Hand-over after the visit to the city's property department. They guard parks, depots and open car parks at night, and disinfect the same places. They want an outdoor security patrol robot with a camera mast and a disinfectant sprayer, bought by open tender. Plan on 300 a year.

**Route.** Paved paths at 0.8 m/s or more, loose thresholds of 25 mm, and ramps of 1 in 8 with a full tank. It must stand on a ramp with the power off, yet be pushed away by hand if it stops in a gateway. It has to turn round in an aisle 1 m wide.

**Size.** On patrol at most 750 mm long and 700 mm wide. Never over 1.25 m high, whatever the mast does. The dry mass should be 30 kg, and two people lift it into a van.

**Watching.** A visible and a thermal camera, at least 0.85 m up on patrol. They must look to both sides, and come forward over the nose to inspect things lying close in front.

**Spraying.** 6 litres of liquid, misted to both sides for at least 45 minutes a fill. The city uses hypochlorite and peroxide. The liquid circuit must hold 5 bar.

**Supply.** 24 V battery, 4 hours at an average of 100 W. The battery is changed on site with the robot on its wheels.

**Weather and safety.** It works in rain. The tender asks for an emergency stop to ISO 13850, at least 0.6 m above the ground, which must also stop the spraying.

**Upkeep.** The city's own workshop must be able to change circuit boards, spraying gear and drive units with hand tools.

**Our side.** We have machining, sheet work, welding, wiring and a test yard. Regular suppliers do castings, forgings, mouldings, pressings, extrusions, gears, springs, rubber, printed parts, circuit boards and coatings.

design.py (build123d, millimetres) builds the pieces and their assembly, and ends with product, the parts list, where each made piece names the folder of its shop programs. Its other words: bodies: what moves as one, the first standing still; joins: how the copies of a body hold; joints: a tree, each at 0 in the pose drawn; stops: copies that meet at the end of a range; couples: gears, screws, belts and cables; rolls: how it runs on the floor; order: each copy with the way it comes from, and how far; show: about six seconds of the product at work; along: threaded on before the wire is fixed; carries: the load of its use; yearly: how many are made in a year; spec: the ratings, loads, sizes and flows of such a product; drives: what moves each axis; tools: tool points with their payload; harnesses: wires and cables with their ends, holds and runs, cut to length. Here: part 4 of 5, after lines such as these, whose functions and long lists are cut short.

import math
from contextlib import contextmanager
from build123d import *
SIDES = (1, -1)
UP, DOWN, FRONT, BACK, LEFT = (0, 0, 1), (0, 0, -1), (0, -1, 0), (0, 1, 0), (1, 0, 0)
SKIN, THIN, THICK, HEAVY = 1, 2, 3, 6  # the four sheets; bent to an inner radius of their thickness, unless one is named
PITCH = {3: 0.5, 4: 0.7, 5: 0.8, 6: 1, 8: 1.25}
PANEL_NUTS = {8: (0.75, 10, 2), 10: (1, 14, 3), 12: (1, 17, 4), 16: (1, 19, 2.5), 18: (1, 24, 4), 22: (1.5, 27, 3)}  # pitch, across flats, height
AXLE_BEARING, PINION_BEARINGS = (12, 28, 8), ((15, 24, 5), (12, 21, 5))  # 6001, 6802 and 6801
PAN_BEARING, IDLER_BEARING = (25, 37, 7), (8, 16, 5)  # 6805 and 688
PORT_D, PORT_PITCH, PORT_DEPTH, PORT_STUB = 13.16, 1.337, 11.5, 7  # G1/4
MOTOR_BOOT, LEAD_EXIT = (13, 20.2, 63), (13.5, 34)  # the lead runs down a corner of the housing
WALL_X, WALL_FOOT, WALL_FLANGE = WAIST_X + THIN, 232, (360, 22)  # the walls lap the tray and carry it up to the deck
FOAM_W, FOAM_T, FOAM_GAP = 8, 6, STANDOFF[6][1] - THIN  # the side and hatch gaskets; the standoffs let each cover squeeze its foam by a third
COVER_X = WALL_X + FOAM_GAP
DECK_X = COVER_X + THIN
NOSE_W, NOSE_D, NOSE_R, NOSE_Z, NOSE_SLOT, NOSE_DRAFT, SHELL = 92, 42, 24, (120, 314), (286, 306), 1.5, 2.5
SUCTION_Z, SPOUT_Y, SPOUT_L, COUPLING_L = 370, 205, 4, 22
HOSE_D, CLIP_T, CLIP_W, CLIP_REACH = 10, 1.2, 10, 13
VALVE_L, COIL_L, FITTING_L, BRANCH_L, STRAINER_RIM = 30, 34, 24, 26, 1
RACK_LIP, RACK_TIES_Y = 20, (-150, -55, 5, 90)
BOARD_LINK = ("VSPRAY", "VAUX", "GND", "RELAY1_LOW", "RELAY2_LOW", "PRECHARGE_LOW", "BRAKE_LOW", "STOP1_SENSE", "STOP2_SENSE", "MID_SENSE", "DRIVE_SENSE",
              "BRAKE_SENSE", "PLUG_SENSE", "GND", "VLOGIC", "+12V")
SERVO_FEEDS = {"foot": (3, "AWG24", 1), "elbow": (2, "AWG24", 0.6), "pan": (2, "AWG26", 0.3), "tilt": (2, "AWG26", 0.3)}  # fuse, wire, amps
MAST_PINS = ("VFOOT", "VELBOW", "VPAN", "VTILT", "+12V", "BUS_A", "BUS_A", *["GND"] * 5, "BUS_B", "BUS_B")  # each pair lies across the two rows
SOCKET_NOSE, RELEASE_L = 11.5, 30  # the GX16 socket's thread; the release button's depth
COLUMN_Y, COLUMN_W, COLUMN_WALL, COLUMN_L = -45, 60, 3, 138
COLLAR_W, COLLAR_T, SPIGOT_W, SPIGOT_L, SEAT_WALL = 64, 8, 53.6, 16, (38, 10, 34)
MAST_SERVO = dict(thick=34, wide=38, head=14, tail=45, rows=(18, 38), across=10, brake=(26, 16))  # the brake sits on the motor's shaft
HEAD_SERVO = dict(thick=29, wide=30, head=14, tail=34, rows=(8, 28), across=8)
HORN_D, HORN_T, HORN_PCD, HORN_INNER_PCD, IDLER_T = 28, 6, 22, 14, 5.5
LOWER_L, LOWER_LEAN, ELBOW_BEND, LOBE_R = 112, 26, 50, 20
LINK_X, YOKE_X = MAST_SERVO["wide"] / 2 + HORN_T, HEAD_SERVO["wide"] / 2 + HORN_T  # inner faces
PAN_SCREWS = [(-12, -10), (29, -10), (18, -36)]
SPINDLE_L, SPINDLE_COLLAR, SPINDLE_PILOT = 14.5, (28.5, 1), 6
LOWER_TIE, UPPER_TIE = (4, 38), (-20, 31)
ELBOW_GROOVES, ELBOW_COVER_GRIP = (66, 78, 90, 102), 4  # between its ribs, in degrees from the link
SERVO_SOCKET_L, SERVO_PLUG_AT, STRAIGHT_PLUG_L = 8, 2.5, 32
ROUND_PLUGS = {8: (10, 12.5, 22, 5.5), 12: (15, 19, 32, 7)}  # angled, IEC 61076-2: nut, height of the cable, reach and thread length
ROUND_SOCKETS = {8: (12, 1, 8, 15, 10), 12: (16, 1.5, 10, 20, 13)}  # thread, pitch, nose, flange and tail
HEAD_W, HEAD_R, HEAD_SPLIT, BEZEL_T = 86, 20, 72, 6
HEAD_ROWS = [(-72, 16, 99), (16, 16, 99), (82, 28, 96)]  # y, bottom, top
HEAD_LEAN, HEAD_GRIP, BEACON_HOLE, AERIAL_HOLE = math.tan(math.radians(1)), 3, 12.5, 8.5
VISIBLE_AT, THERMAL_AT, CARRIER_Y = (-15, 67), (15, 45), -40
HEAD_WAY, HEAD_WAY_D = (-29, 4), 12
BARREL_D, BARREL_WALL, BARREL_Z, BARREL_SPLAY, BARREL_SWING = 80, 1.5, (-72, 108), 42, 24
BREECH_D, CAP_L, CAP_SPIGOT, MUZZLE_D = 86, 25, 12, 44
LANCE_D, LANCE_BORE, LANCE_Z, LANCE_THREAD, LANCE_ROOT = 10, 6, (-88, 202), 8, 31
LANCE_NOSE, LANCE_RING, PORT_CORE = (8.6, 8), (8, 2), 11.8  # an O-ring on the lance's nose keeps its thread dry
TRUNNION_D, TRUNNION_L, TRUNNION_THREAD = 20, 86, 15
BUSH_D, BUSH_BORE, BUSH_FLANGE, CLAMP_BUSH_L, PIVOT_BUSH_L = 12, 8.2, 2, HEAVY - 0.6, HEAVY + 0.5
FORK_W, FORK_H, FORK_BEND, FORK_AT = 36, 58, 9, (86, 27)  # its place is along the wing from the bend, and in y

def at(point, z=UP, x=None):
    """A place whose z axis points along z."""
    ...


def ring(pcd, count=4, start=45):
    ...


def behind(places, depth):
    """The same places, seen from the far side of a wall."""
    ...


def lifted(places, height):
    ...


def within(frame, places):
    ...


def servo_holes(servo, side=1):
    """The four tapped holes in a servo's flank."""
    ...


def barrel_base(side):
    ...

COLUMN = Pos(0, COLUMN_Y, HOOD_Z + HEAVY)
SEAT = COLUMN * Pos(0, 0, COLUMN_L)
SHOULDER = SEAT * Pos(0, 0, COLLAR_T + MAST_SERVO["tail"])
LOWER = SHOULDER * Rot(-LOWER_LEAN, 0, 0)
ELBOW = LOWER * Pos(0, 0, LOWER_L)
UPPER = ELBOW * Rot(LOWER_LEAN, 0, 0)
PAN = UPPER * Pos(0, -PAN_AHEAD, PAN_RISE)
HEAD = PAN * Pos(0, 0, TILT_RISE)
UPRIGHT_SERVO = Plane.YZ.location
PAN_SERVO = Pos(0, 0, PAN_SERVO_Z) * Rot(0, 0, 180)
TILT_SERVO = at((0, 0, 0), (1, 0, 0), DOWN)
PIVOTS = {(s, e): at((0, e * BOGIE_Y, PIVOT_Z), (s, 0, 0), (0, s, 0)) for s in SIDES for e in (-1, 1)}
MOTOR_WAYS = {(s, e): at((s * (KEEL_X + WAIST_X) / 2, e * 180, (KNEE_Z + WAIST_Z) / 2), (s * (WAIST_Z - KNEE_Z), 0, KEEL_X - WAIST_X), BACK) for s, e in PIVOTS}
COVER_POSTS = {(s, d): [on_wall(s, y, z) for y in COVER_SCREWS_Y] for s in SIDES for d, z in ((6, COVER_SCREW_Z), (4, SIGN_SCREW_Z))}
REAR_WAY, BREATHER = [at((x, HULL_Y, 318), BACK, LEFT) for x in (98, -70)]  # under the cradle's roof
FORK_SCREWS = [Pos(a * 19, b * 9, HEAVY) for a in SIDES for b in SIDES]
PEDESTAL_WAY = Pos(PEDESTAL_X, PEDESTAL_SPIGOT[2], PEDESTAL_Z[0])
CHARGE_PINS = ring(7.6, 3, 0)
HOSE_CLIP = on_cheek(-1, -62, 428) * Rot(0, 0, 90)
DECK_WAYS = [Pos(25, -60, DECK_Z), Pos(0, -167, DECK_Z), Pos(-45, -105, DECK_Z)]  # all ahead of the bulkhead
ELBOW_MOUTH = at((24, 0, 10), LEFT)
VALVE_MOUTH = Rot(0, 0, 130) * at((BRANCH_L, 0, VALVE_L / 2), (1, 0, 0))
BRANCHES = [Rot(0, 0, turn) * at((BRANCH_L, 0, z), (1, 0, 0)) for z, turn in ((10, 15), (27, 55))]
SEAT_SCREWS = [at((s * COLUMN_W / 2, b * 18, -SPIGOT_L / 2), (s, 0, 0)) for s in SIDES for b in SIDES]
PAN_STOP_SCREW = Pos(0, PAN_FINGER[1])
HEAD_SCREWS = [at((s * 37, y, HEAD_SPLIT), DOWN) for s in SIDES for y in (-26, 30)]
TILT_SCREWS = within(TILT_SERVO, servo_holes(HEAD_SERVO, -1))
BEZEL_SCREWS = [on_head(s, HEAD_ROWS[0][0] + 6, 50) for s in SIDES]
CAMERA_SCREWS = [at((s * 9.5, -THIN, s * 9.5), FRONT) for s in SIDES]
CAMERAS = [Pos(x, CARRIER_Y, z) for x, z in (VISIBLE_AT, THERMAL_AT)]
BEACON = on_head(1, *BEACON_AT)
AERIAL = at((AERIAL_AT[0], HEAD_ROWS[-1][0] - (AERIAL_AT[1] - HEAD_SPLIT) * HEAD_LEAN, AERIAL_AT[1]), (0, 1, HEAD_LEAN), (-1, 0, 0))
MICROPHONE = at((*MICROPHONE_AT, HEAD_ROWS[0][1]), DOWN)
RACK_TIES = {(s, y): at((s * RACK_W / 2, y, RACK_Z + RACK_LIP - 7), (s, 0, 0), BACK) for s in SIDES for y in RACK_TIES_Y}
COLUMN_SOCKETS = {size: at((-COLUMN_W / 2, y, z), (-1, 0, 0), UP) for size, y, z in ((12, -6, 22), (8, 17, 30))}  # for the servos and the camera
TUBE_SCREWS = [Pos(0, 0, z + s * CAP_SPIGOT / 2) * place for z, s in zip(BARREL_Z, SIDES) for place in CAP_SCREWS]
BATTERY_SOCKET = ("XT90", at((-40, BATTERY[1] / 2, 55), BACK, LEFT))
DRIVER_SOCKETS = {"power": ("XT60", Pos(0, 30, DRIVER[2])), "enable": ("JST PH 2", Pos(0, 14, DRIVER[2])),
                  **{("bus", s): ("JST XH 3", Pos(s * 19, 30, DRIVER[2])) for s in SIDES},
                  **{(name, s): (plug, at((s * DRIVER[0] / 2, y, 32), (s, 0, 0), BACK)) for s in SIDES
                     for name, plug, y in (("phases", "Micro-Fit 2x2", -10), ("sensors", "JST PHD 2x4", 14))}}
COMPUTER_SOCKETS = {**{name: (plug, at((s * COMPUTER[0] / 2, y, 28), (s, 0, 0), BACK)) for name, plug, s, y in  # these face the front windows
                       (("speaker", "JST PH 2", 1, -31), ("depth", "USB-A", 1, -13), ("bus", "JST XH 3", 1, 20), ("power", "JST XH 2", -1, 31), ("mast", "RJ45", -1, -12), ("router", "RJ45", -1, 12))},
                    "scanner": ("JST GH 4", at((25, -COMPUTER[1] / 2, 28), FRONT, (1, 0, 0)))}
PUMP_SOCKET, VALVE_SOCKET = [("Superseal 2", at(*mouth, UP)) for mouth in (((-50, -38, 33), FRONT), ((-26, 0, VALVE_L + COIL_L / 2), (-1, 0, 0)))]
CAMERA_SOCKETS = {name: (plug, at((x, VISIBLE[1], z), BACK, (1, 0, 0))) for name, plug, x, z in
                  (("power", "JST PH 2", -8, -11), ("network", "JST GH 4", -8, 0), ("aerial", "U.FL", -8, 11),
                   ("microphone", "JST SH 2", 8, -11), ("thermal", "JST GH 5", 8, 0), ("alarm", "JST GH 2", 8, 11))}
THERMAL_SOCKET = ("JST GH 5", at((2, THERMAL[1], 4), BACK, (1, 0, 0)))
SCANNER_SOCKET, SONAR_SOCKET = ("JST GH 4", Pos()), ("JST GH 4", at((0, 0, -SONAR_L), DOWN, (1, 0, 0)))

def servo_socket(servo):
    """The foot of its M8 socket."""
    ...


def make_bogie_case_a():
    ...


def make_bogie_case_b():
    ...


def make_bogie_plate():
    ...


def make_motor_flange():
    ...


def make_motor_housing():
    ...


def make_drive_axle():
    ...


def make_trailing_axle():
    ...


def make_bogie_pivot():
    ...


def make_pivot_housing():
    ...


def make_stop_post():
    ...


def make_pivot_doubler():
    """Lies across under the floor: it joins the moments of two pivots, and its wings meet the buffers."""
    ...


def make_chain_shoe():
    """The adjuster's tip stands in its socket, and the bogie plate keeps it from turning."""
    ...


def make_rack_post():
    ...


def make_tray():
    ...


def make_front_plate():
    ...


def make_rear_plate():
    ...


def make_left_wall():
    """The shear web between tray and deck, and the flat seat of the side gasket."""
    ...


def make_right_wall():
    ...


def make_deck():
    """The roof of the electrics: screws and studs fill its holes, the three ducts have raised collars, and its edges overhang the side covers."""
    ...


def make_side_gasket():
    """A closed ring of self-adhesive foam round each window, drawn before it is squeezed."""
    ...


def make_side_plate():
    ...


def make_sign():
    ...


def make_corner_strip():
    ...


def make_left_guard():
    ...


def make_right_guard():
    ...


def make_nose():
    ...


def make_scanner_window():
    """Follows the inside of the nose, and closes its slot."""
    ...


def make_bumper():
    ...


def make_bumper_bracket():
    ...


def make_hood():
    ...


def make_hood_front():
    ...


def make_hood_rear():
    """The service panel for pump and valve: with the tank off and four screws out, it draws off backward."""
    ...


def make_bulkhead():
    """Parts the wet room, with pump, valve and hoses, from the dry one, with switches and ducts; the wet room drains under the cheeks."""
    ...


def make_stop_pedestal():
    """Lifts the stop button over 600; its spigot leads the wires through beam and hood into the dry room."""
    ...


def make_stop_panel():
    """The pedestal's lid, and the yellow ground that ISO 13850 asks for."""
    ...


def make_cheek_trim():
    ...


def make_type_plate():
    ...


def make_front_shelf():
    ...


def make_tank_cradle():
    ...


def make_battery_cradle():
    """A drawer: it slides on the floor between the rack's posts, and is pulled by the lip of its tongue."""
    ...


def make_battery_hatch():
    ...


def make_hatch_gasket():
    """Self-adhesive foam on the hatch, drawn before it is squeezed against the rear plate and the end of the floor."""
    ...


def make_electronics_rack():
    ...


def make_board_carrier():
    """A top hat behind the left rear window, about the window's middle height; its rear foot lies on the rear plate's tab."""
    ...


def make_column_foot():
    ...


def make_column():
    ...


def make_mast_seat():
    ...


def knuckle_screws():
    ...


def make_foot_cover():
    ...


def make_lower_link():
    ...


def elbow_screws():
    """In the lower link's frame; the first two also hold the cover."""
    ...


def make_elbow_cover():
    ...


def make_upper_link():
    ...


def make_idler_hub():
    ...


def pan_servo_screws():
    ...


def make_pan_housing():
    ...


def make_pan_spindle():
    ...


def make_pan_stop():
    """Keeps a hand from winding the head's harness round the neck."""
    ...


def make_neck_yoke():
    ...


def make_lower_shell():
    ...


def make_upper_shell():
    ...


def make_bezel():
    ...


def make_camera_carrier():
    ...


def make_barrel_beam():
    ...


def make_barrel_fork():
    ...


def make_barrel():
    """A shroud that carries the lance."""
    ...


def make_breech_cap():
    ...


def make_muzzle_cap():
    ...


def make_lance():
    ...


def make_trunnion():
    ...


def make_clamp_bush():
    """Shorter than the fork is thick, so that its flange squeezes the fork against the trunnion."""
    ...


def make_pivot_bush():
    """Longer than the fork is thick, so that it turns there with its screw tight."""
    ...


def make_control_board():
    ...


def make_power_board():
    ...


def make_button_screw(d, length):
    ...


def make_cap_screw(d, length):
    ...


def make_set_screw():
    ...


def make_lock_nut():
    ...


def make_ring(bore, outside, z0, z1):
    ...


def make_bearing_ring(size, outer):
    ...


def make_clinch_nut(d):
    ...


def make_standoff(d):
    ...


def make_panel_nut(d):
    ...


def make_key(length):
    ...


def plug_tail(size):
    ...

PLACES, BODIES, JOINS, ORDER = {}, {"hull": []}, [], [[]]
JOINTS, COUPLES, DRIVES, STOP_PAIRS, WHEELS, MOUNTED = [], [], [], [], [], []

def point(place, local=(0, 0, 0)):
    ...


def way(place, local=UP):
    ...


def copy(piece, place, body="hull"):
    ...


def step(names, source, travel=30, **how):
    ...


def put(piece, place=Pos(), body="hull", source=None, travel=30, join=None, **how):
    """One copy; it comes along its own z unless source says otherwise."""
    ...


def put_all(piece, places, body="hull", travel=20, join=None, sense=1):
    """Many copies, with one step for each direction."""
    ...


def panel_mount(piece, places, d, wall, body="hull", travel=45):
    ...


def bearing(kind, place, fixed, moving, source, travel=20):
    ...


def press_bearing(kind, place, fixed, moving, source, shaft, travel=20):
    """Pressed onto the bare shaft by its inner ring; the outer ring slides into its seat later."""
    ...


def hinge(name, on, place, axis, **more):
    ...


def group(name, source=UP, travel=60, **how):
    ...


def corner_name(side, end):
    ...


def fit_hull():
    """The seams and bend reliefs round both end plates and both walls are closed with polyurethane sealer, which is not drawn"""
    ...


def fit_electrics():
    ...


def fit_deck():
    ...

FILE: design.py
def fit_servo(joint, case, horn, source, idler=True, plug=None):
    """A bus servo; case and horn are each a place and a body. A fork hangs on the horn and on the idler hub opposite."""
    kind, size, rating = ("Mast", MAST_SERVO, (5, 9, 30)) if joint.startswith("mast") else ("Head", HEAD_SERVO, (2, 3.3, 60))
    with group(f"{joint} servo", source):
        parts = [copy(f"{kind} servo", *case), copy(f"{kind} servo horn", horn[0] * Pos(0, 0, size["wide"] / 2), horn[1])]
        step(parts, source)
        if plug:
            put(plug, case[0] * servo_socket(size) * Pos(0, 0, SERVO_PLUG_AT), case[1], travel=10)
        if idler:
            back = behind([horn[0]], size["wide"] / 2 + HORN_T - IDLER_T)[0]
            with group(f"{joint} idler", way(back), 20):
                hub = put("Idler hub", back, horn[1])
                rings = bearing("Idler", back * Pos(0, 0, IDLER_T - IDLER_BEARING[2]), horn[1], case[1], way(back))
                JOINS.extend([[rings[0], hub, "press"], [rings[1], parts[0], "glue"]])  # medium retaining compound
    DRIVES.append({"joint": joint, "by": parts, "brake": "brake" in size, **dict(zip(("rated", "peak", "speed"), rating))})


def horn_screws(frame, x, t, body):
    put_all("Button screw M3x6" if t == THIN else "Button screw M3x8", [frame * at((s * (x + t), 0, 0), (s, 0, 0), UP) * hole for s in SIDES for hole in ring(HORN_PCD)], body)


def fit_mast():
    flank = within(UPRIGHT_SERVO, servo_holes(MAST_SERVO, -1))
    put("Mast seat", SEAT)
    put_all("Button screw M4x10", within(SEAT, SEAT_SCREWS))
    fit_servo("mast foot", (SHOULDER * UPRIGHT_SERVO, "hull"), (LOWER * UPRIGHT_SERVO, "mast foot"), UP, plug="Foot servo plug")
    put_all("Button screw M3x16", lifted(within(SHOULDER, flank), SEAT_WALL[1]))
    put("Foot cover", SHOULDER, travel=80)
    put_all("Button screw M3x8", within(SHOULDER, knuckle_screws()))
    put("Lower link", LOWER, "mast foot", way(LOWER), 60)
    horn_screws(LOWER, LINK_X, THICK, "mast foot")
    fit_servo("mast elbow", (ELBOW * UPRIGHT_SERVO, "mast foot"), (UPPER * UPRIGHT_SERVO, "mast elbow"), way(LOWER))
    put_all("Button screw M3x8", within(LOWER, elbow_screws()[2:]), "mast foot")
    put("Elbow cover", ELBOW, "mast foot", travel=60)
    put_all("Cap screw M3x12", lifted(within(LOWER, elbow_screws()[:2]), ELBOW_COVER_GRIP), "mast foot")
    with group("pan unit"):
        housing = put("Pan housing", PAN, "mast elbow")
        with group("pan spindle"):
            spindle = put("Pan spindle", PAN, "head pan")
            rings = [press_bearing("Pan", PAN * Pos(0, 0, -k * PAN_BEARING[2]), "mast elbow", "head pan", DOWN, spindle) for k in (1, 2)]
        JOINS.extend([outer, housing, "glue"] for outer in rings)  # medium retaining compound
        fit_servo("head pan", (PAN * PAN_SERVO, "mast elbow"), (PAN * PAN_SERVO, "head pan"), DOWN, idler=False)
        put_all("Cap screw M3x12", lifted(within(PAN, pan_servo_screws()), -3.5), "mast elbow")
        put("Cap screw M3x6", PAN * PAN_STOP_SCREW, "mast elbow")
        put("Pan stop", PAN * Pos(0, 0, SPINDLE_COLLAR[1]), "head pan")
        put("Neck yoke", HEAD, "head pan")
        put_all("Cap screw M3x25", within(PAN * Pos(0, 0, SPINDLE_COLLAR[1] + 2 * THICK), ring(HORN_INNER_PCD, start=0)), "head pan", 30)
        for side in SIDES:
            put("Upper link", UPPER * Pos(side * (LINK_X + THIN / 2), 0), "mast elbow", (side, 0, 0))
            put_all("Button screw M3x6", [PAN * at((side * (LINK_X + THIN), y, z), (side, 0, 0)) for y, z in PAN_SCREWS], "mast elbow")
    horn_screws(UPPER, LINK_X, THIN, "mast elbow")
    # Each range is free with the other joints as drawn. Together, the controller holds foot + elbow to 120 at most and
    # 2 x foot + elbow to -80 at least: head and aerial then stay 10 mm off hood, tank and stop button at any pan and tilt.
    hinge("mast foot", "hull", SHOULDER, (1, 0, 0), range=[LOWER_LEAN - 90, LOWER_LEAN + 90])
    hinge("mast elbow", "mast foot", ELBOW, (1, 0, 0), range=[-2 * ELBOW_BEND, 90 - ELBOW_BEND])
    hinge("head pan", "mast elbow", PAN, UP, range=[-150, 150])
    hinge("head tilt", "head pan", HEAD, (-1, 0, 0), range=[-30, 60])


def fit_head(body="head tilt"):
    fit_servo("head tilt", (HEAD * TILT_SERVO, body), (HEAD * TILT_SERVO, "head pan"), UP)
    horn_screws(HEAD, YOKE_X, THICK, "head pan")
    for piece, size in (("Mast plug", 12), ("Camera plug", 8)):
        put(piece, COLUMN * COLUMN_SOCKETS[size] * Pos(0, 0, ROUND_SOCKETS[size][2] - COLUMN_WALL), travel=10)
    for case, servo, carrier, turn in ((ELBOW * UPRIGHT_SERVO, MAST_SERVO, "mast foot", 0), (PAN * PAN_SERVO, HEAD_SERVO, "mast elbow", 0), (HEAD * TILT_SERVO, HEAD_SERVO, body, -90)):
        socket = case * servo_socket(servo) * Rot(0, 0, turn)
        put("Servo plug", socket * Pos(0, 0, SERVO_PLUG_AT), carrier, path=[way(socket, (0, 0, 7 if servo is MAST_SERVO else 20)), way(socket, (30, 0, 0))])
    with group("lower shell"):
        shell = put("Lower head shell", HEAD, body)
        put("Cable bush", HEAD * Pos(*HEAD_WAY, HEAD_ROWS[0][1] - 1), body, join=(shell, "glue"))  # it is slit, and a sealant that stays soft fills it round the wires
        panel_mount("Beacon", [HEAD * BEACON], 12, SHELL, body, 20)
        panel_mount("Microphone", [HEAD * MICROPHONE], 8, SHELL, body, 20)
    put("Camera carrier", HEAD, body, travel=70)
    put_all("Cap screw M3x12", lifted(within(HEAD, TILT_SCREWS), 6), body)
    for piece, camera in zip(("Visible camera", "Thermal camera"), within(HEAD, CAMERAS)):
        put(piece, camera, body, path=[[0, 33, 0], [0, 0, 70]])
        put_all("Button screw M3x8", within(camera, CAMERA_SCREWS), body)
    with group("bezel", FRONT):  # this seam and the shells' are bedded in a sealant that stays soft, which is not drawn
        bezel = put("Bezel", HEAD, body)
        put_all("Insert M3", lifted(within(HEAD, BEZEL_SCREWS), -SHELL - 0.1), body, join=(bezel, "press"))  # knurled and melted in
        put("Camera window", HEAD, body, FRONT, join=(bezel, "glue"))  # both windows are bedded in silicone
        put("Thermal window", HEAD * at((THERMAL_AT[0], HEAD_ROWS[0][0] - BEZEL_T, THERMAL_AT[1]), FRONT), body, join=(bezel, "glue"))
    put_all("Button screw M3x8", within(HEAD, BEZEL_SCREWS), body)
    with group("upper shell"):
        lid = put("Upper head shell", HEAD, body)
        put_all("Insert M3", within(HEAD, HEAD_SCREWS), body, join=(lid, "press"))  # knurled and melted in
        panel_mount("Aerial", [HEAD * AERIAL], 8, SHELL, body, 15)
    put_all("Button screw M3x8", lifted(within(HEAD, HEAD_SCREWS), HEAD_GRIP), body, 65)


def barrel_axis(side):
    return barrel_base(side) * Pos(0, 0, FORK_H) * Rot(-90, 0, 0)


def breech(side):
    return barrel_axis(side) * Pos(0, 0, BARREL_Z[0]) * Rot(0, 180, 0)


def fit_barrel(side):
    """The barrel is set by hand, from 15 degrees down to 31 up, where it meets the edges of the fork's base."""
    body, base, axis = f"{'left' if side > 0 else 'right'} barrel", barrel_base(side), barrel_axis(side)
    fork = put("Barrel fork", base)
    put_all("Button screw M5x12", within(base, FORK_SCREWS), travel=90)
    with group(body, way(base)):
        put("Barrel", axis, body)
        trunnion = put("Trunnion", axis * at((-TRUNNION_L / 2, 0, 0), (1, 0, 0), UP), body, travel=90)
        with group(f"{body} lance", way(breech(side)), 290):
            put("Lance", axis, body)  # PTFE tape seals the nozzle's thread; it is not drawn
            put("Panel nut M10", breech(side) * Pos(0, 0, -CAP_SPIGOT - PANEL_NUTS[LANCE_D][2]), body)
            put("Breech cap", breech(side), body)
            put("Lance seal", breech(side) * Pos(0, 0, CAP_L - PORT_DEPTH - 3 + LANCE_RING[1] / 2), body)
        put("Muzzle cap", axis * Pos(0, 0, BARREL_Z[1]), body, travel=120)
        put_all("Button screw M3x8", within(axis, TUBE_SCREWS), body)
        put("Nozzle", axis * Pos(0, 0, LANCE_Z[1]), body)
        put("Hose fitting" if side > 0 else "Branch fitting", breech(side) * Pos(0, 0, CAP_L), body)
    for s, bush, screw in ((side, "Pivot bush", "Button screw M8x20"), (-side, "Clamp bush", "Clamp knob")):
        eye = axis * at((s * (TRUNNION_L / 2 + HEAVY), 0, 0), (s, 0, 0))
        eye *= Pos(0, 0, (PIVOT_BUSH_L - HEAVY) * (s == side))
        put_all(bush, behind([eye], 0), body, sense=-1)
        put(screw, eye * Pos(0, 0, BUSH_FLANGE), body, travel=30)
    hinge(body, "hull", axis, way(axis, (1, 0, 0)), range=[-BARREL_SWING, BARREL_SWING], holds_by=[trunnion, fork])


def fit_side(side):
    """The service cover comes in 20 high, drops and then goes straight on, and six screws draw it down on the wall's standoffs."""
    outward = (side, 0, 0)
    layer = lambda x, t: Plane.YZ.offset(side * (x + t / 2) - t / 2).location
    put("Side gasket", layer(WALL_X, FOAM_T), source=outward, travel=15, join=(f"{'Left' if side > 0 else 'Right'} wall-1", "glue"))
    with group(f"side cover {'left' if side > 0 else 'right'}", path=[[side * 15, 0, 0], [0, 0, 20], [side * 130, 0, 0]]):
        cover = put("Side plate", layer(COVER_X, THIN))
        put("Sign", layer(DECK_X, SKIN), source=outward, join=(cover, "glue"))  # acrylic transfer tape
    low, high = [lifted(COVER_POSTS[side, d], FOAM_GAP + THIN) for d in (6, 4)]
    put_all("Cover washer", low, travel=5)
    put_all("Cover screw", lifted(low, 1.6), travel=12)
    put_all("Bright screw M4x10", lifted(high, SKIN))


fit_hull()
fit_electrics()
fit_deck()
fit_mast()
fit_head()
for each_side in SIDES:
    fit_barrel(each_side)
for each_side in SIDES:
    fit_side(each_side)


# Wiring
# Rails: the 24 V battery, 29.4 V when full, is charged at 4 A through a diode and a 7.5 A fuse. At full load it gives 23 A.
#   VDRIVE         24 V  30 A fuse, two stop relays in series, and a brake resistor that comes on above 31 V
#     VFRONT, VREAR  15 A fuses   two motor drivers, 8.2 A each and 12.4 A at peak: phases and Hall encoders of four motors
#     VMAST          7.5 A fuse   four servos, 6.5 A at peak, each with a blade fuse and a plug of its own
#     VSPRAY         2 A fuse     pump and valve, switched on the control board
#   VBRAKE         24 V  2 A fuse, first stop relay and brake relay: the wheels' four spring brakes, 1.2 A, on the drive looms
#   VSWITCHED      24 V  5 A fuse, main switch
#     VAUX           2 A fuse     work and marker lamps, switched on the control board
#     VLOGIC         3 A fuse     computer (router by PoE, depth camera, scanner, loudspeaker), relay coils
#   +12V           1 A    from VLOGIC  visible camera on the mast harness, which feeds thermal camera, beacon and microphone
#   +5V            0.5 A  from VLOGIC  control board, whose 3.3 V feeds the four range sensors
# Either contact of the stop button, the main switch, and the charger's plug each take the supply from all eight drives, the pump
# and the wheels' brakes, without firmware; the first contact also takes the drivers' enable away. A push of 35 N on the head slips the mast's brakes.
# While the release button is held, the stopped or switched-off robot can be pushed: it has a 2 A fuse of its own at the battery,
# and the robot ends its work at 23 V, which leaves an hour's charge for it.

HARNESSES, MARKING = [], "printed sleeve"
SERVO_BUS = [("BUS_A", "AWG28 silicone white", 0.05), ("BUS_B", "AWG28 silicone blue", 0.05)]  # twisted
CAMERA_FEED = [("+12V", "AWG28 silicone red", 0.6), ("GND", "AWG28 silicone black", 0.6)]


def harness(name, after, ends, runs, holds=(), wires=(), cables=()):
    HARNESSES.append({"name": name, "after": after, "ends": ends, "holds": dict(holds), "runs": runs, "wires": list(wires), "cables": list(cables)})


def header(board, reference, **more):
    return {"board": f"{board} board-1", "ref": reference, "keyed": MARKING, **more}


def terminal(on, by, mouth, **more):
    """An end on a bought unit; mouth is a place on its piece."""
    piece, number = on.rsplit("-", 1)
    place = PLACES[piece][int(number) - 1] * mouth
    return {"on": on, "by": by, "at": point(place), "out": way(place), "row": way(place, (1, 0, 0)), **more}


def round_plug(plug, socket, size, pins, outlet=None):
    return {**terminal(plug, f"M{size} {pins}", outlet or plug_tail(size)), "on": socket, "drawn": plug, "keyed": MARKING}


def tail(length):
    """The back of a panel unit."""
    return at((0, 0, -length), DOWN, (1, 0, 0))


def link(a, b, lines, pins_a=None, pins_b=None):
    """Wires from end a to end b; each line is a net, a wire and its amps, and the pins count from 1 unless they are given."""
    count = range(1, len(lines) + 1)
    return [[net, f"{a}.{p}", f"{b}.{q}", wire, amps] for (net, wire, amps), p, q in zip(lines, pins_a or count, pins_b or count)]


def pair(plus, minus, size, amps):
    return [(plus, f"{size} red", amps), (minus, f"{size} black", amps)]


def rack_tie(side, y):
    return {"tie": "Electronics rack-1", "at": point(RACK_TIES[side, y], (0, side * 4, -7)), "along": list(BACK)}


def mount_tie(name):
    number = MOUNTED.index(name) + 1
    place = PLACES["Tie mount"][number - 1]
    return {"tie": f"Tie mount-{number}", "at": point(place, (0, 0, 8)), "along": way(place, BACK)}


def grip(piece, number):
    """A grommet that closes round the bundle."""
    place = PLACES[piece][number - 1]
    return {"by": f"{piece}-{number}", "at": point(place, (0, 0, -1)), "along": way(place)}


def brake_plug(side, end, out, mate):
    """One half of the inline pair between a motor's lead and a drive loom."""
    place = [side * 58, -166, 216] if end < 0 else [side * 52, 122, 198]
    return {"by": "JST SM 2", "at": place, "out": [side * out, 0, 0], "row": list(BACK), "mates": mate}


def wire_motor(number, side, end):
    """A free loop between housing and hull takes the bogie's swing; the hull's grommet is slit, so that a bogie comes off with its lead."""
    phases = [(f"M{number}_{phase}", f"AWG20 silicone {colour}", 4.1) for phase, colour in zip("UVW", ("yellow", "green", "blue"))]
    lines = [(f"M{number}_HALL_{phase}", f"AWG26 silicone {colour}", 0.01) for phase, colour in zip("UVW", ("brown", "grey", "orange"))]
    lines += pair(f"M{number}_5V", f"M{number}_0V", "AWG26 silicone", 0.03)
    ends = {name: terminal(f"Motor driver-{1 if end < 0 else 2}", *DRIVER_SOCKETS[name, side * end], keyed=MARKING) for name in ("phases", "sensors")}
    ends["motor"] = terminal(f"Gearmotor-{number}", "lead", at(MOTOR_BOOT, DOWN, (1, 0, 0)), pitch=0.3)
    ends["brake"] = brake_plug(side, end, 1, f"{'Front' if end < 0 else 'Rear'} drive loom.{'left' if side > 0 else 'right'}")
    outlet, inlet = PLACES["Motor grommet"][number - 1], MOTOR_WAYS[side, end]
    if end < 0:
        inside, fork, tails = [85, [side * 82, -182, 195], [side * 72, -172, 170]], {"at": [side * 70, -160, 150], "along": [0, 0.5, -0.866]}, (58, 50, 55)
    else:
        inside, fork, tails = [75, [side * 80, 176, 204]], {"at": [side * 46, 164, 228], "along": list(UP)}, (50, 80, 88)
    holds = {"housing": grip("Motor grommet", number), "wall": grip("Hull grommet", number), "fork": fork}
    trunk = ["motor", 50, "housing", 190, point(outlet, (0, 0, 28)), [side * 165, end * 135, 155], point(inlet, (-end * 8, 0, 28)), "wall", *inside, "fork"]
    harness(f"Motor lead {corner_name(side, end)}", "Motor driver-1" if end < 0 else "Motor driver-2", ends,
            [{"via": trunk, "cover": "braid"}, ["fork", tails[0], "phases"], ["fork", tails[1], "sensors"], ["wall", tails[2], point(inlet, (0, 0, -16)), "brake"]], holds,
            link("motor", "phases", phases) + link("motor", "sensors", lines, range(4, 9)) + link("motor", "brake", pair("VBRAKE", "GND", "AWG26 silicone", 0.3), (9, 10)))


def wire_drive(end, after):
    """Supply and enable to one driver, and the feed of its two motors' brakes; braid keeps the wires off the edges of the rack's lip."""
    name, number = ("Front", 1) if end < 0 else ("Rear", 2)
    ends = {"board": header("Power", f"J{4 + number}"), "brakes": header("Power", f"J{9 + number}"),
            **{socket: terminal(f"Motor driver-{number}", *DRIVER_SOCKETS[socket]) for socket in ("power", "enable")}}
    wires = link("board", "power", pair(f"V{name.upper()}", "GND", "AWG14 silicone", 8.2)[::-1]) + link("brakes", "enable", pair("ENABLE", "GND", "AWG26", 0.01))
    for plug, side, pins in (("left", 1, (3, 4)), ("right", -1, (5, 6))):
        ends[plug] = brake_plug(side, end, -1, f"Motor lead {corner_name(side, end)}.brake")
        wires += link("brakes", plug, pair("VBRAKE", "GND", "AWG24", 0.3), pins)
    if end < 0:
        ends["logic"], ends["computer"] = header("Power", "J7"), terminal("Computer-1", *COMPUTER_SOCKETS["power"])
        wires += link("logic", "computer", pair("VLOGIC", "GND", "AWG22", 1.2))
        holds = {"d": mount_tie("front drive"), **{tie: rack_tie(-1, RACK_TIES_Y[k]) for tie, k in zip("abc", (2, 1, 0))}}
        braided = [["board", 115, [-112, 42, 262], [-104, 36, 226], "a", 62, "b", 97, "c", 85, [-75, -190, 215], "d"],
                   ["brakes", 95, [-102, 16, 250], [-98, 24, 222], "a"], ["logic", 115, [-98, -6, 255], [-92, -28, 218], "b"]]
        runs = [["d", 95, [-8, -180, 175], "power"], ["b", 50, [-74, -72, 216], "computer"],
                ["d", 100, [-12, -172, 165], "enable"], ["d", 75, [-22, -185, 208], "right"], ["d", 108, [10, -182, 210], "left"]]
    else:
        holds = {"a": rack_tie(-1, RACK_TIES_Y[-1]), "fork": {"at": [-20, 122, 218], "along": [0.8, 0, 0.6]}}
        braided = [["board", 90, [-108, 56, 240], "a", 90, "fork"], ["brakes", 105, [-100, 40, 240], "a"]]
        runs = [["fork", 125, [0, 118, 280], "power"], ["fork", 105, [4, 138, 270], "enable"], ["fork", 55, [-10, 126, 206], "right"], ["fork", 72, "left"]]
    harness(f"{name} drive loom", after, ends, [{"via": via, "cover": "braid"} for via in braided] + runs, holds, wires)


def wire_hull(after="Power board-1"):
    for number, corner in enumerate(PIVOTS, 1):
        wire_motor(number, *corner)
    harness("Battery lead", after, {"battery": terminal("Battery-1", *BATTERY_SOCKET), "board": header("Power", "J1", out=list(DOWN))},  # unplugged through the hatch
            [{"via": ["battery", 140, [-52, 158, 156], "board"], "cover": "sleeve"}], wires=link("battery", "board", pair("VBAT", "GND", "6 mm2 silicone", 23)[::-1]))
    for end in (-1, 1):
        wire_drive(end, after)
    supplies = {"VSPRAY": ("orange", 1.1), "VAUX": ("brown", 0.6), "VLOGIC": ("red", 0.1), "+12V": ("yellow", 0.6), "GND": ("black", 1.3)}
    between = [(net, f"AWG22 {supplies[net][0]}", supplies[net][1]) if net in supplies else (net, "AWG26 white", 0.04) for net in BOARD_LINK]
    harness("Board link", after, {"power": header("Power", "J8"), "control": header("Control", "J1")},
            [["power", 135, [-92, 20, 240], [-60, 22, 218], "a", 135, [60, 22, 218], [92, 20, 240], "control"]], {"a": mount_tie("link")}, link("power", "control", between))
    harness("Mast supply lead", after, {"power": header("Power", "J9"), "control": header("Control", "J17")},
            [{"via": ["power", 165, [-100, 24, 282], [-96, -2, 246], [-76, -4, 216], "a", 82, "b", 122, [76, -4, 216], [98, -4, 250], "control"], "cover": "twisted"}],
            {"a": mount_tie("right supply"), "b": mount_tie("left supply")}, link("power", "control", pair("VMAST", "GND", "AWG18", 2.2)))

    ends = {"node2": terminal("Motor driver-1", *DRIVER_SOCKETS["bus", -1]), "node3": terminal("Motor driver-2", *DRIVER_SOCKETS["bus", 1]),
            "node4": terminal("Computer-1", *COMPUTER_SOCKETS["bus"])}
    wires = []
    for k in (2, 3, 4):
        ends[f"bus{k}"] = header("Control", f"J{k}")
        wires += link(f"bus{k}", f"node{k}", [("CANH", "AWG26 yellow", 0.05), ("CANL", "AWG26 green", 0.05), ("GND", "AWG26 black", 0.05)])  # twisted
    for k in (1, 2, 3, 4):
        ends[f"echo{k}"], ends[f"sonar{k}"] = header("Control", f"J{5 + k}"), terminal(f"Ultrasonic sensor-{k}", *SONAR_SOCKET, after=f"Ultrasonic sensor-{k}", keyed=MARKING)
        wires += link(f"echo{k}", f"sonar{k}", [*pair("+3V3", "GND", "AWG26", 0.03), ("TRIGGER", "AWG26 white", 0.01), (f"ECHO{k}", "AWG26 blue", 0.01)])
    holds = {"front": mount_tie("low sonar"), "rear": mount_tie("far sonar"), **{name: rack_tie(1, y) for name, y in zip("abcd", RACK_TIES_Y)}}
    runs = [["a", 97, "b", 62, "c", 87, "d"],
            ["a", 85, [75, -190, 198], "front", 85, [8, -198, 163], [0, -211, 160], "sonar1"], ["a", 150, [65, -182, 215], [15, -190, 225], [0, -208, 225], "sonar2"],
            *(["d", 50 + 14 * k, [93, 88 + 16 * k, 236], f"echo{k}"] for k in (1, 2, 3, 4)),
            ["d", 110, [72, 160, 226], "sonar3"], ["d", 170, [70, 150, 214], [25, 190, 216], "rear", 85, [-38, 185, 222], [-55, 170, 232], "sonar4"]]
    runs += [{"via": via, "cover": "twisted"} for via in (
        ["a", 130, [70, -174, 185], [25, -174, 160], "node2"], ["b", 55, [74, -75, 214], "node4"], ["d", 170, [50, 120, 228], [28, 138, 290], "node3"],
        *(["d", length, [100, y, 244], f"bus{k}"] for k, y, length in ((2, 116, 90), (4, 132, 100), (3, 148, 115))))]
    harness("Signal loom", after, ends, runs, holds, wires)
    harness("Scanner lead", after, {"computer": terminal("Computer-1", *COMPUTER_SOCKETS["scanner"]), "scanner": terminal("Laser scanner-1", *SCANNER_SOCKET)},
            [{"via": ["computer", 105, [14, -172, 250], "scanner"], "cover": "twisted"}],
            wires=link("computer", "scanner", [*pair("SCAN_5V", "GND", "AWG28", 0.2), ("SCAN_DATA", "AWG28 white", 0.01), ("SCAN_SPEED", "AWG28 blue", 0.01)]))


def wire_panel():
    """The buttons on the pedestal, and main switch and charge socket on the hood's cheek; both looms stay in the dry room."""
    ends = {"board": header("Power", "J4"), "release": terminal("Brake release button-1", "spade 2.8", tail(RELEASE_L), pitch=8)}
    wires = link("board", "release", [(net, "AWG22 orange", 1.2) for net in ("VHAND", "VRELEASE")], (3, 6))
    for k, s in enumerate(SIDES, 1):
        ends[f"contact{k}"] = terminal("Emergency stop contacts-1", "ferrule", at((-10, s * 10, -39), (-1, 0, 0), BACK), pitch=9)
        wires += link("board", f"contact{k}", [(net, "AWG22 yellow", 0.1) for net in ("VSTOP", f"COIL{k}")], (k, k + 3))
    holds = {"fork": {"at": point(PEDESTAL_WAY, (0, 0, 12)), "along": list(DOWN)}, **{name: mount_tie(f"stop{tie}") for name, tie in zip("abc", ("", " front", " rear"))}}
    trunk = ["fork", 160, point(PEDESTAL_WAY, (0, -4, -18)), [-50, 10, 460], "a", 240, [-44, -98, 410], point(DECK_WAYS[2], (5, 0, 0)), [-52, -84, 316], "b", 117, "c", 80, [-98, 105, 322], "board"]
    runs = [["contact1", 105, [-26, 70, 576], "fork"], ["contact2", 105, [-2, 70, 576], "fork"], ["release", 95, [-14, 88, 524], "fork"], {"via": trunk, "cover": "sleeve"}]
    harness("Stop loom", "@hood", {name: end if name == "board" else {**end, "after": "Brake release button-1"} for name, end in ends.items()}, runs, holds, wires)

    pins = {str(k): point(PLACES["Charge socket"][0] * pin, (0, 0, 12)) for k, pin in enumerate(CHARGE_PINS, 1)}
    ends = {"main": header("Power", "J2"), "charge": header("Power", "J3"), "switch": terminal("Main switch-1", "spade 6.3", tail(34), pitch=11, after="Main switch-1"),
            "socket": terminal("Charge socket-1", "solder", Pos(0, 0, 12), pins=pins, after="Charge socket-1")}
    wires = link("main", "switch", [(net, "AWG18 red", 2.4) for net in ("VFUSED", "VSWITCHED")], (1, 3))
    wires += link("charge", "socket", [*pair("CHARGER", "GND", "AWG18", 4), ("INHIBIT", "AWG20 white", 0.02)])
    trunk = ["a", 190, [-66, -110, 388], point(DECK_WAYS[2], (-5, 0, 0)), [-72, -88, 314], "b", 137, "c"]
    runs = [["switch", 120, [-34, -58, 388], [-60, -52, 408], "a"], ["socket", 90, [-64, -36, 388], "a"], {"via": trunk, "cover": "sleeve"},
            ["c", 70, [-102, 125, 322], "main"], ["c", 90, [-104, 140, 324], "charge"]]
    harness("Panel loom", "@hood", ends, runs, {name: mount_tie(f"switch{tie}") for name, tie in zip("abc", ("", " front", " rear"))}, wires)

def wire_deck():
    for k, (name, run) in enumerate((("left lamp", [80, [100, -170, 312], "a", 75, "b", 80, [94, -14, 320]]),
                                     ("right lamp", [100, [-90, -170, 312], "a", 150, [45, -135, 324], "b", 130, [88, -40, 316], [98, -4, 314]])), 1):
        harness(f"Work lamp lead {k}", "@deck", {"lamp": terminal(f"Work lamp-{k}", "lead", tail(10)), "board": header("Control", f"J{11 + k}")},
                [["lamp", *run, "board"]], {"a": mount_tie(name), "b": mount_tie(f"{name} drop")}, link("board", "lamp", pair("VAUX", "LAMP_LOW", "AWG22", 0.25)))
    for k, side in enumerate(SIDES, 1):
        loop = [165, [45, 238, 318], [80, 232, 316]] if side > 0 else [260, [60, 236, 324]]
        harness(f"Marker lead {k}", "@cradle", {"lamp": terminal(f"Marker lamp-{k}", "lead", tail(12)), "board": header("Control", f"J{13 + k}")},
                [{"via": ["lamp", 60, "a", *loop, point(REAR_WAY, (-side * 3, 0, 0)), [96 - side * 3, 175, 316], "board"], "cover": "sleeve"}],
                {"a": mount_tie(("marker", side))}, link("board", "lamp", pair("VAUX", "MARKER_LOW", "AWG24", 0.05)))
    ends = {"board": header("Control", "J10"), "pump": terminal("Pump-1", *PUMP_SOCKET, keyed=MARKING), "valve": terminal("Solenoid valve-1", *VALVE_SOCKET, keyed=MARKING)}
    trunk = ["wall", 235, [42, -35, 392], point(DECK_WAYS[0], (6, 5, 0)), [50, -30, 312], [82, -14, 324], "a", 60, [98, 42, 322], "board"]
    harness("Sprayer loom", "@bulkhead", ends, [["pump", 85, [66, 60, 372], "wall"], ["valve", 80, "wall"], {"via": trunk, "cover": "sleeve"}],
            {"wall": grip("Bulkhead grommet", 1), "a": mount_tie("sprayer")},
            link("board", "pump", pair("VSPRAY", "PUMP_LOW", "AWG22", 0.85), (1, 3)) + link("board", "valve", pair("VSPRAY", "VALVE_LOW", "AWG22", 0.2), (2, 4)))
    harness("Speaker lead", "@deck", {"speaker": terminal("Loudspeaker-1", "solder", tail(22), pitch=8), "computer": terminal("Computer-1", *COMPUTER_SOCKETS["speaker"])},
            [{"via": ["speaker", 135, [-8, -170, 360], [-6, -170, 335], "a", 130, [48, -180, 250], [72, -142, 232], "computer"], "cover": "twisted"}],
            {"a": mount_tie("speaker")}, link("computer", "speaker", pair("SPEAKER+", "SPEAKER-", "AWG24", 1)))
    harness("Depth camera cable", "@deck", {"camera": terminal("Depth camera-1", "mould", tail(0)), "computer": terminal("Computer-1", *COMPUTER_SOCKETS["depth"])},
            [["camera", 175, [3, -170, 335], "a", 160, [72, -182, 248], [106, -138, 234], "computer"]], {"a": mount_tie("depth")},
            cables=[{"kind": "USB cable", "d": 3.5, "from": "camera", "to": "computer", "amps": 0.5}])
    wire_panel()
    harness("Router cable", "@hood", {"router": terminal("Cellular router-1", "mould", tail(15)), "computer": terminal("Computer-1", *COMPUTER_SOCKETS["router"], keyed=MARKING)},
            [["router", 240, [10, -25, 420], point(DECK_WAYS[0], (2, -7, 0)), [18, -86, 316], "a", 190, [-70, -88, 295], [-104, -86, 250], "computer"]], {"a": mount_tie("router")},
            cables=[{"kind": "Cat6 slim", "d": 3.8, "from": "router", "to": "computer", "amps": 0.25}])


def servo_feed(name):
    _, size, amps = SERVO_FEEDS[name]
    return pair(f"V{name.upper()}", "GND", f"{size} silicone", amps)


def ethernet(a, b, pins_a, pins_b):
    cores = [[net, p, q, colour, 0.02] for net, p, q, colour in zip(("TX+", "TX-", "RX+", "RX-"), pins_a, pins_b, ("yellow", "orange", "white", "blue"))]
    return {"kind": "4x0.08 twisted-pair robot cable", "d": 2.5, "from": a, "to": b, "cores": cores}


def wire_column():
    """The fixed half of the mast's wiring, made with its two sockets on it. The foot servo's plug has the slack to come up through the seat."""
    ends = {"board": header("Control", "J5"), "computer": terminal("Computer-1", *COMPUTER_SOCKETS["mast"], keyed=MARKING),
            "foot": round_plug("Foot servo plug-1", "Mast servo-1", 8, 4, Pos(0, 0, STRAIGHT_PLUG_L)),
            **{name: terminal(on, "solder", tail(ROUND_SOCKETS[size][4]), pitch=1.2, after=on) for name, on, size in (("servos", "Mast socket-1", 12), ("camera", "Camera socket-1", 8))}}
    across = lambda k: (k, k + len(MAST_PINS) // 2)
    wires = link("board", "foot", servo_feed("foot") + SERVO_BUS, across(1) + across(6), (1, 3, 2, 4))
    wires += link("board", "servos", servo_feed("elbow") + servo_feed("pan") + servo_feed("tilt") + SERVO_BUS, across(2) + across(3) + across(4) + across(7))
    wires += link("board", "camera", CAMERA_FEED, across(5))
    holds = {"column": {"at": point(COLUMN, (4, 0, -4)), "along": list(DOWN)}, "hull": {"at": point(DECK_WAYS[0], (-4, 1, -12)), "along": list(DOWN)},
             "a": mount_tie("mast"), "b": mount_tie("network")}
    runs = [["servos", 36, "column"], ["camera", 50, "column"], {"via": ["foot", 165, *(point(COLUMN, p) for p in ((14, 14, 88), (-10, 12, 72), (12, -16, 55))), "column"], "cover": "sleeve"},
            {"via": ["column", 175, "hull", 75, [44, -56, 310], "a", 100, [90, 0, 324], [104, 20, 318], "board"], "cover": "braid"},
            ["hull", 54, [10, -68, 315], "b", 190, [-70, -95, 290], [-104, -110, 250], "computer"]]
    harness("Column loom", "@hood", ends, runs, holds, wires, [ethernet("computer", "camera", "1236", "3456")])


def wire_mast():
    """The moving half lies wholly outside: it is made on the bench, tied on, and screwed to the column and to each servo by sealed plugs."""
    ends = {"servos": round_plug("Mast plug-1", "Mast socket-1", 12, 8), "camera": round_plug("Camera plug-1", "Camera socket-1", 8, 6),
            **{name: terminal("Visible camera-1", *CAMERA_SOCKETS[name]) for name in ("power", "network")}}
    wires, before = link("camera", "power", CAMERA_FEED), ("servos", (7, 8))
    for k, (name, on) in enumerate((("elbow", "Mast servo-2"), ("pan", "Head servo-1"), ("tilt", "Head servo-2")), 1):
        ends[name] = round_plug(f"Servo plug-{k}", on, 8, 4)
        wires += link("servos", name, servo_feed(name), (2 * k - 1, 2 * k), (1, 3)) + link(before[0], name, SERVO_BUS, before[1], (2, 4))
        before = name, (2, 4)
    x = -LINK_X - THICK - 3.5
    holds = {"root": {"at": point(COLUMN, (-COLUMN_W / 2 - 11, 0, 82)), "along": list(UP)}, "seat": mount_tie("column"),
             "lower": {"tie": "Lower link-1", "at": point(LOWER, (x, *LOWER_TIE)), "along": way(LOWER)},
             "upper": {"tie": "Upper link-2", "at": point(UPPER, (x, *UPPER_TIE)), "along": way(UPPER)},
             "lower_fork": {"at": point(LOWER * Pos(0, 0, 10), (x, *LOWER_TIE)), "along": way(LOWER)},
             "upper_fork": {"at": point(UPPER * Pos(0, 0, 10), (x, *UPPER_TIE)), "along": way(UPPER)},
             "head_fork": {"at": point(HEAD * Pos(HEAD_WAY), (-5, 0, 5)), "along": way(HEAD, (0.5, 0, 0.866))},
             "head": {"tie": "Lower head shell-1", "at": point(HEAD * Pos(HEAD_WAY), (0, 2.8, 29)), "along": list(UP)}}
    trunk = ["servos", 35, "root", 19, "seat", 134, point(SHOULDER, (-45, 12, -10)),
             "lower", 10, "lower_fork", 106, point(ELBOW, (-50, 4, -8)), "upper", 10, "upper_fork", 220, point(PAN, (-60, 62, 0)), "head_fork", 27, "head"]
    runs = [{"via": trunk, "cover": "braid"}, {"via": ["camera", 38, "root"], "cover": "sleeve"},
            {"via": ["lower_fork", 100, *(point(LOWER, p) for p in ((-33, 18, 66), (-26, 40, 62), (-8, 42, 54))), "elbow"], "cover": "sleeve"},
            {"via": ["upper_fork", 68, *(point(UPPER, p) for p in ((-36, -14, 58), (-42, 2, 58))), "pan"], "cover": "sleeve"},
            {"via": ["head_fork", 75, *(point(HEAD, p) for p in ((-33, -18, 10), (-40, -38, 4))), "tilt"], "cover": "sleeve"},
            ["head", 55, point(HEAD, (-26, 24, 46)), "power"], ["head", 85, point(HEAD, (-18, 36, 52)), "network"]]
    harness("Mast harness", "Visible camera-1", ends, runs, holds, wires, [ethernet("camera", "network", "3456", "1234")])


def wire_head():
    core = [*pair("CORE_5V", "GND", "AWG28", 0.2), *((net, f"AWG28 {colour}", 0.01) for net, colour in (("CORE_D+", "green"), ("CORE_D-", "white"), ("CORE_SYNC", "blue")))]
    units = {"thermal": (terminal("Thermal camera-1", *THERMAL_SOCKET), 75, [(10, 28, 60)], core),
             "alarm": (terminal("Beacon-1", "lead", tail(10)), 85, [(0, 45, 68)], pair("ALARM", "GND", "AWG28", 0.1)),
             "microphone": (terminal("Microphone-1", "lead", tail(7)), 135, [(-8, 22, 44), (-14, -15, 34), (-23, -40, 22), (-22, -52, 36)], pair("MIC", "GND", "AWG30", 0.01))}
    for name, (unit_end, length, points, lines) in units.items():
        harness(f"Head lead {name}", "Thermal camera-1", {"camera": terminal("Visible camera-1", *CAMERA_SOCKETS[name]), "unit": unit_end},
                [{"via": ["camera", length, *(point(HEAD, p) for p in points), "unit"], "cover": "twisted"}], wires=link("camera", "unit", lines))
    harness("Aerial lead", "Visible camera-1", {"camera": terminal("Visible camera-1", *CAMERA_SOCKETS["aerial"], exit=list(UP)), "aerial": terminal("Aerial-1", "mould", tail(8))},
            [["camera", 110, point(HEAD, (-15, 25, 90)), "aerial"]], cables=[{"kind": "coax", "d": 1.13, "from": "camera", "to": "aerial"}])


def hose(name, colour, after, a, b, *run, **holds):
    """Soft polyethylene, which bears hypochlorite and peroxide at 8 bar."""
    harness(name, after, {"a": a, "b": b}, [["a", *run, "b"]], holds, cables=[{"kind": f"{colour} PE hose 10x7", "d": HOSE_D, "from": "a", "to": "b"}])


def pipe_sprayer():
    hose("Suction hose", "black", "Coupling elbow-1", terminal("Coupling elbow-1", "fitting", ELBOW_MOUTH), terminal("Hose fitting-1", "fitting", Pos(0, 0, FITTING_L), after="@hood"),
         85, [-133, 142, SUCTION_Z], "wall", 31, wall=grip("Hose grommet", 2))
    hose("Feed hose", "green", "@right barrel", terminal("Solenoid valve-1", "fitting", VALVE_MOUTH, after="@hood"), terminal("Branch fitting-1", "fitting", BRANCHES[0]),
         165, [10, 80, 425], "wall", 175, [-128, 40, 432], "clip", 245, [-118, -118, 442], [-155, -115, 505], wall=grip("Hose grommet", 1),
         clip={"by": "Hose clip-1", "at": point(HOSE_CLIP, (0, 0, HOSE_D / 2 + CLIP_T)), "along": list(FRONT)})
    hose("Link hose", "orange", "@right barrel", terminal("Branch fitting-1", "fitting", BRANCHES[1]), terminal("Hose fitting-2", "fitting", Pos(0, 0, FITTING_L)),
         360, [-102, -102, 498], [-85, -138, 470], [-35, -143, 474], [20, -115, 520])


wire_hull()
wire_deck()
wire_column()
wire_mast()
wire_head()
pipe_sprayer()

# The list of pieces

SHEET, BAR, TUBE, STEEL, ACETAL = "aluminium 5052-H32", "aluminium 6061-T6", "aluminium 6063-T6", "mild steel S235", "acetal (POM)"
BLACK, ANODISED, PALE = "#1e1f22 paint", "black anodised", "#d8d8d8 paint"
WHEEL = "drive wheel 120 x 50, grooved rubber tread on glass-filled nylon, bore 12 with keyway"
GEARMOTOR = "brushless planetary gear motor 42 mm, 24 V 80 W, 17:1, 235 rpm, 2.8 N m, with Hall encoder and 0.2 N m spring brake"
MAST_DRIVE = "sealed bus servo 24 V, steel gears 270:1, 9 N m, with spring brake holding 5 N m, 12-bit absolute encoder, RS-485, M8 socket"
HEAD_DRIVE = "sealed bus servo 24 V, steel gears 210:1, 3.3 N m, 12-bit absolute encoder, RS-485, M8 socket"
STOP_SWITCH = "emergency stop switch 22 mm, head 40, twist release, 2 NC, 24 V 3 A"
WORK_LAMP = "LED work lamp 24 V 6 W on a bracket with hollow stud"
CANISTER = "blow-moulded canister 6 L with two inserts and a G1/4 outlet with pick-up"


def tapped(places, d, depth, pitch=None):
    pitch = pitch or PITCH[d]
    return [{"male": False, "d": d, "pitch": pitch, "from": point(place), "to": point(place, (0, 0, -depth))} for place in places]


def stud(d, pitch, length, start=0):
    return {"male": True, "d": d, "pitch": pitch, "from": [0, 0, start], "to": [0, 0, start - length]}


def made(folder, material, finish):
    return {"folder": folder, "material": material, "finish": finish}


def standard(name, finish):
    return {"bought": name, "material": "stainless steel 304", "finish": finish}


def unit(name, material, finish, grams, threads=(), **more):
    return {"bought": name, "material": material, "finish": finish, "grams": grams, "threads": list(threads), **more}


def panel_nut(d, pitch=None):
    usual, flats, height = PANEL_NUTS[d]
    pitch = pitch or usual
    grams = round(make_panel_nut(d).volume * 0.0085, 1)
    return unit(f"thin panel nut M{d}x{pitch}, hexagon {flats}, {height} thick, brass", "brass", "nickel", grams, tapped([Pos(0, 0, height)], d, height, pitch))


def round_socket(name, size, grams):
    thread, pitch, nose, *_ = ROUND_SOCKETS[size]
    return unit(name, "brass", "nickel", grams, [stud(thread, pitch, nose, nose), *tapped([Pos(0, 0, nose)], size, ROUND_PLUGS[size][3] + 0.5, 1)])


def servo_threads(servo):
    socket = servo_socket(servo)
    return [*tapped(servo_holes(servo, -1), 3, 7), {"male": True, "d": 8, "pitch": 1, "from": point(socket), "to": point(socket, (0, 0, SERVO_SOCKET_L))}]


def copies(piece, shape):
    return [place * shape for place in PLACES[piece]]


HORN_THREADS = tapped(within(Pos(0, 0, HORN_T), ring(HORN_PCD) + ring(HORN_INNER_PCD, start=0)), 3, HORN_T - 0.5)
CAMERA_THREADS = tapped(lifted(CAMERA_SCREWS, -THIN), 3, 7)
PORT_STUD = stud(PORT_D, PORT_PITCH, PORT_STUB)

if __name__ == "__main__":
    assembly = Compound(children=[
        *copies("Tray", make_tray()),  # Tray
        *copies("Front plate", make_front_plate()),  # Front plate
        *copies("Rear plate", make_rear_plate()),  # Rear plate
        *copies("Left wall", make_left_wall()),  # Left wall
        *copies("Right wall", make_right_wall()),  # Right wall
        *copies("Deck", make_deck()),  # Deck
        *copies("Side gasket", make_side_gasket()),  # Side gasket
        *copies("Side plate", make_side_plate()),  # Side plate
        *copies("Sign", make_sign()),  # Sign
        *copies("Corner strip", make_corner_strip()),  # Corner strip
        *copies("Left guard", make_left_guard()),  # Left guard
        *copies("Right guard", make_right_guard()),  # Right guard
        *copies("Nose", make_nose()),  # Nose
        *copies("Scanner window", make_scanner_window()),  # Scanner window
        *copies("Bumper", make_bumper()),  # Bumper
        *copies("Bumper bracket", make_bumper_bracket()),  # Bumper bracket
        *copies("Hood", make_hood()),  # Hood
        *copies("Hood front", make_hood_front()),  # Hood front
        *copies("Hood rear", make_hood_rear()),  # Hood rear
        *copies("Bulkhead", make_bulkhead()),  # Bulkhead
        *copies("Stop pedestal", make_stop_pedestal()),  # Stop pedestal
        *copies("Stop panel", make_stop_panel()),  # Stop panel
        *copies("Cheek trim", make_cheek_trim()),  # Cheek trim
        *copies("Type plate", make_type_plate()),  # Type plate
        *copies("Front shelf", make_front_shelf()),  # Front shelf
        *copies("Tank cradle", make_tank_cradle()),  # Tank cradle
        *copies("Battery cradle", make_battery_cradle()),  # Battery cradle
        *copies("Battery hatch", make_battery_hatch()),  # Battery hatch
        *copies("Hatch gasket", make_hatch_gasket()),  # Hatch gasket
        *copies("Electronics rack", make_electronics_rack()),  # Electronics rack
        *copies("Rack post", make_rack_post()),  # Rack post
        *copies("Board carrier", make_board_carrier()),  # Board carrier
        *copies("Control board", make_control_board()),  # Control board
        *copies("Power board", make_power_board()),  # Power board
        *copies("Bogie case A", make_bogie_case_a()),  # Bogie case A
        *copies("Bogie case B", make_bogie_case_b()),  # Bogie case B
        *copies("Bogie plate", make_bogie_plate()),  # Bogie plate
        *copies("Motor flange", make_motor_flange()),  # Motor flange
        *copies("Motor housing", make_motor_housing()),  # Motor housing
        *copies("Drive axle", make_drive_axle()),  # Drive axle
        *copies("Trailing axle", make_trailing_axle()),  # Trailing axle
        *copies("Bogie pivot", make_bogie_pivot()),  # Bogie pivot
        *copies("Pivot housing", make_pivot_housing()),  # Pivot housing
        *copies("Stop post", make_stop_post()),  # Stop post
        *copies("Pivot doubler", make_pivot_doubler()),  # Pivot doubler
        *copies("Chain shoe", make_chain_shoe()),  # Chain shoe
        *copies("Column foot", make_column_foot()),  # Column foot
        *copies("Column", make_column()),  # Column
        *copies("Mast seat", make_mast_seat()),  # Mast seat
        *copies("Foot cover", make_foot_cover()),  # Foot cover
        *copies("Lower link", make_lower_link()),  # Lower link
        *copies("Elbow cover", make_elbow_cover()),  # Elbow cover
        *copies("Upper link", make_upper_link()),  # Upper link
        *copies("Idler hub", make_idler_hub()),  # Idler hub
        *copies("Pan housing", make_pan_housing()),  # Pan housing
        *copies("Pan spindle", make_pan_spindle()),  # Pan spindle
        *copies("Pan stop", make_pan_stop()),  # Pan stop
        *copies("Neck yoke", make_neck_yoke()),  # Neck yoke
        *copies("Lower head shell", make_lower_shell()),  # Lower head shell
        *copies("Upper head shell", make_upper_shell()),  # Upper head shell
        *copies("Bezel", make_bezel()),  # Bezel
        *copies("Camera carrier", make_camera_carrier()),  # Camera carrier
        *copies("Barrel beam", make_barrel_beam()),  # Barrel beam
        *copies("Barrel fork", make_barrel_fork()),  # Barrel fork
        *copies("Barrel", make_barrel()),  # Barrel
        *copies("Breech cap", make_breech_cap()),  # Breech cap
        *copies("Muzzle cap", make_muzzle_cap()),  # Muzzle cap
        *copies("Lance", make_lance()),  # Lance
        *copies("Trunnion", make_trunnion()),  # Trunnion
        *copies("Clamp bush", make_clamp_bush()),  # Clamp bush
        *copies("Pivot bush", make_pivot_bush()),  # Pivot bush
        *copies("Button screw M3x6", make_button_screw(3, 6)),  # Button screw M3x6
        *copies("Button screw M3x8", make_button_screw(3, 8)),  # Button screw M3x8
        *copies("Button screw M3x16", make_button_screw(3, 16)),  # Button screw M3x16
        *copies("Button screw M4x8", make_button_screw(4, 8)),  # Button screw M4x8
        *copies("Button screw M4x10", make_button_screw(4, 10)),  # Button screw M4x10
        *copies("Button screw M4x12", make_button_screw(4, 12)),  # Button screw M4x12
        *copies("Button screw M5x12", make_button_screw(5, 12)),  # Button screw M5x12
        *copies("Button screw M5x16", make_button_screw(5, 16)),  # Button screw M5x16
        *copies("Button screw M6x10", make_button_screw(6, 10)),  # Button screw M6x10
        *copies("Button screw M6x16", make_button_screw(6, 16)),  # Button screw M6x16
        *copies("Button screw M8x20", make_button_screw(8, 20)),  # Button screw M8x20
        *copies("Cap screw M3x6", make_cap_screw(3, 6)),  # Cap screw M3x6
        *copies("Cap screw M3x12", make_cap_screw(3, 12)),  # Cap screw M3x12
        *copies("Cap screw M3x25", make_cap_screw(3, 25)),  # Cap screw M3x25
        *copies("Cap screw M4x12", make_cap_screw(4, 12)),  # Cap screw M4x12
        *copies("Cap screw M4x16", make_cap_screw(4, 16)),  # Cap screw M4x16
        *copies("Cap screw M4x20", make_cap_screw(4, 20)),  # Cap screw M4x20
        *copies("Cap screw M6x25", make_cap_screw(6, 25)),  # Cap screw M6x25
        *copies("Wheel screw", make_button_screw(5, 12)),  # Wheel screw
        *copies("Cover screw", make_button_screw(6, 10)),  # Cover screw
        *copies("Bright screw M4x10", make_button_screw(4, 10)),  # Bright screw M4x10
        *copies("Set screw M5x30", make_set_screw()),  # Set screw M5x30
        *copies("Nut M5", make_lock_nut()),  # Nut M5
        *copies("Clinch nut M4", make_clinch_nut(4)),  # Clinch nut M4
        *copies("Clinch nut M5", make_clinch_nut(5)),  # Clinch nut M5
        *copies("Clinch nut M6", make_clinch_nut(6)),  # Clinch nut M6
        *copies("Standoff M3", make_standoff(3)),  # Standoff M3
        *copies("Standoff M4", make_standoff(4)),  # Standoff M4
        *copies("Standoff M6", make_standoff(6)),  # Standoff M6
        *copies("Insert M3", make_ring(3, 4, -6, 0)),  # Insert M3
        *copies("Insert M4", make_ring(4, 5, -8, 0)),  # Insert M4
        *copies("Axle bearing outer", make_bearing_ring(AXLE_BEARING, True)),  # Axle bearing outer
        *copies("Axle bearing inner", make_bearing_ring(AXLE_BEARING, False)),  # Axle bearing inner
        *copies("Pinion bearing outer", make_bearing_ring(PINION_BEARINGS[0], True)),  # Pinion bearing outer
        *copies("Pinion bearing inner", make_bearing_ring(PINION_BEARINGS[0], False)),  # Pinion bearing inner
        *copies("Pinion tail bearing outer", make_bearing_ring(PINION_BEARINGS[1], True)),  # Pinion tail bearing outer
        *copies("Pinion tail bearing inner", make_bearing_ring(PINION_BEARINGS[1], False)),  # Pinion tail bearing inner
        *copies("Pan bearing outer", make_bearing_ring(PAN_BEARING, True)),  # Pan bearing outer
        *copies("Pan bearing inner", make_bearing_ring(PAN_BEARING, False)),  # Pan bearing inner
        *copies("Idler bearing outer", make_bearing_ring(IDLER_BEARING, True)),  # Idler bearing outer
        *copies("Idler bearing inner", make_bearing_ring(IDLER_BEARING, False)),  # Idler bearing inner
        *copies("Panel nut M8", make_panel_nut(8)),  # Panel nut M8
        *copies("Panel nut M10", make_panel_nut(10)),  # Panel nut M10
        *copies("Panel nut M12", make_panel_nut(12)),  # Panel nut M12
        *copies("Panel nut M16", make_panel_nut(16)),  # Panel nut M16
        *copies("Panel nut M18", make_panel_nut(18)),  # Panel nut M18
        *copies("Panel nut M22", make_panel_nut(22)),  # Panel nut M22
        *copies("Socket nut", make_panel_nut(16)),  # Socket nut
        *copies("Cover washer", make_ring(6.4, 18, 0, 1.6)),  # Cover washer
        *copies("Wheel washer", make_ring(5.3, 15, 0, 1)),  # Wheel washer
        *copies("Key 4x4x10", make_key(10)),  # Key 4x4x10
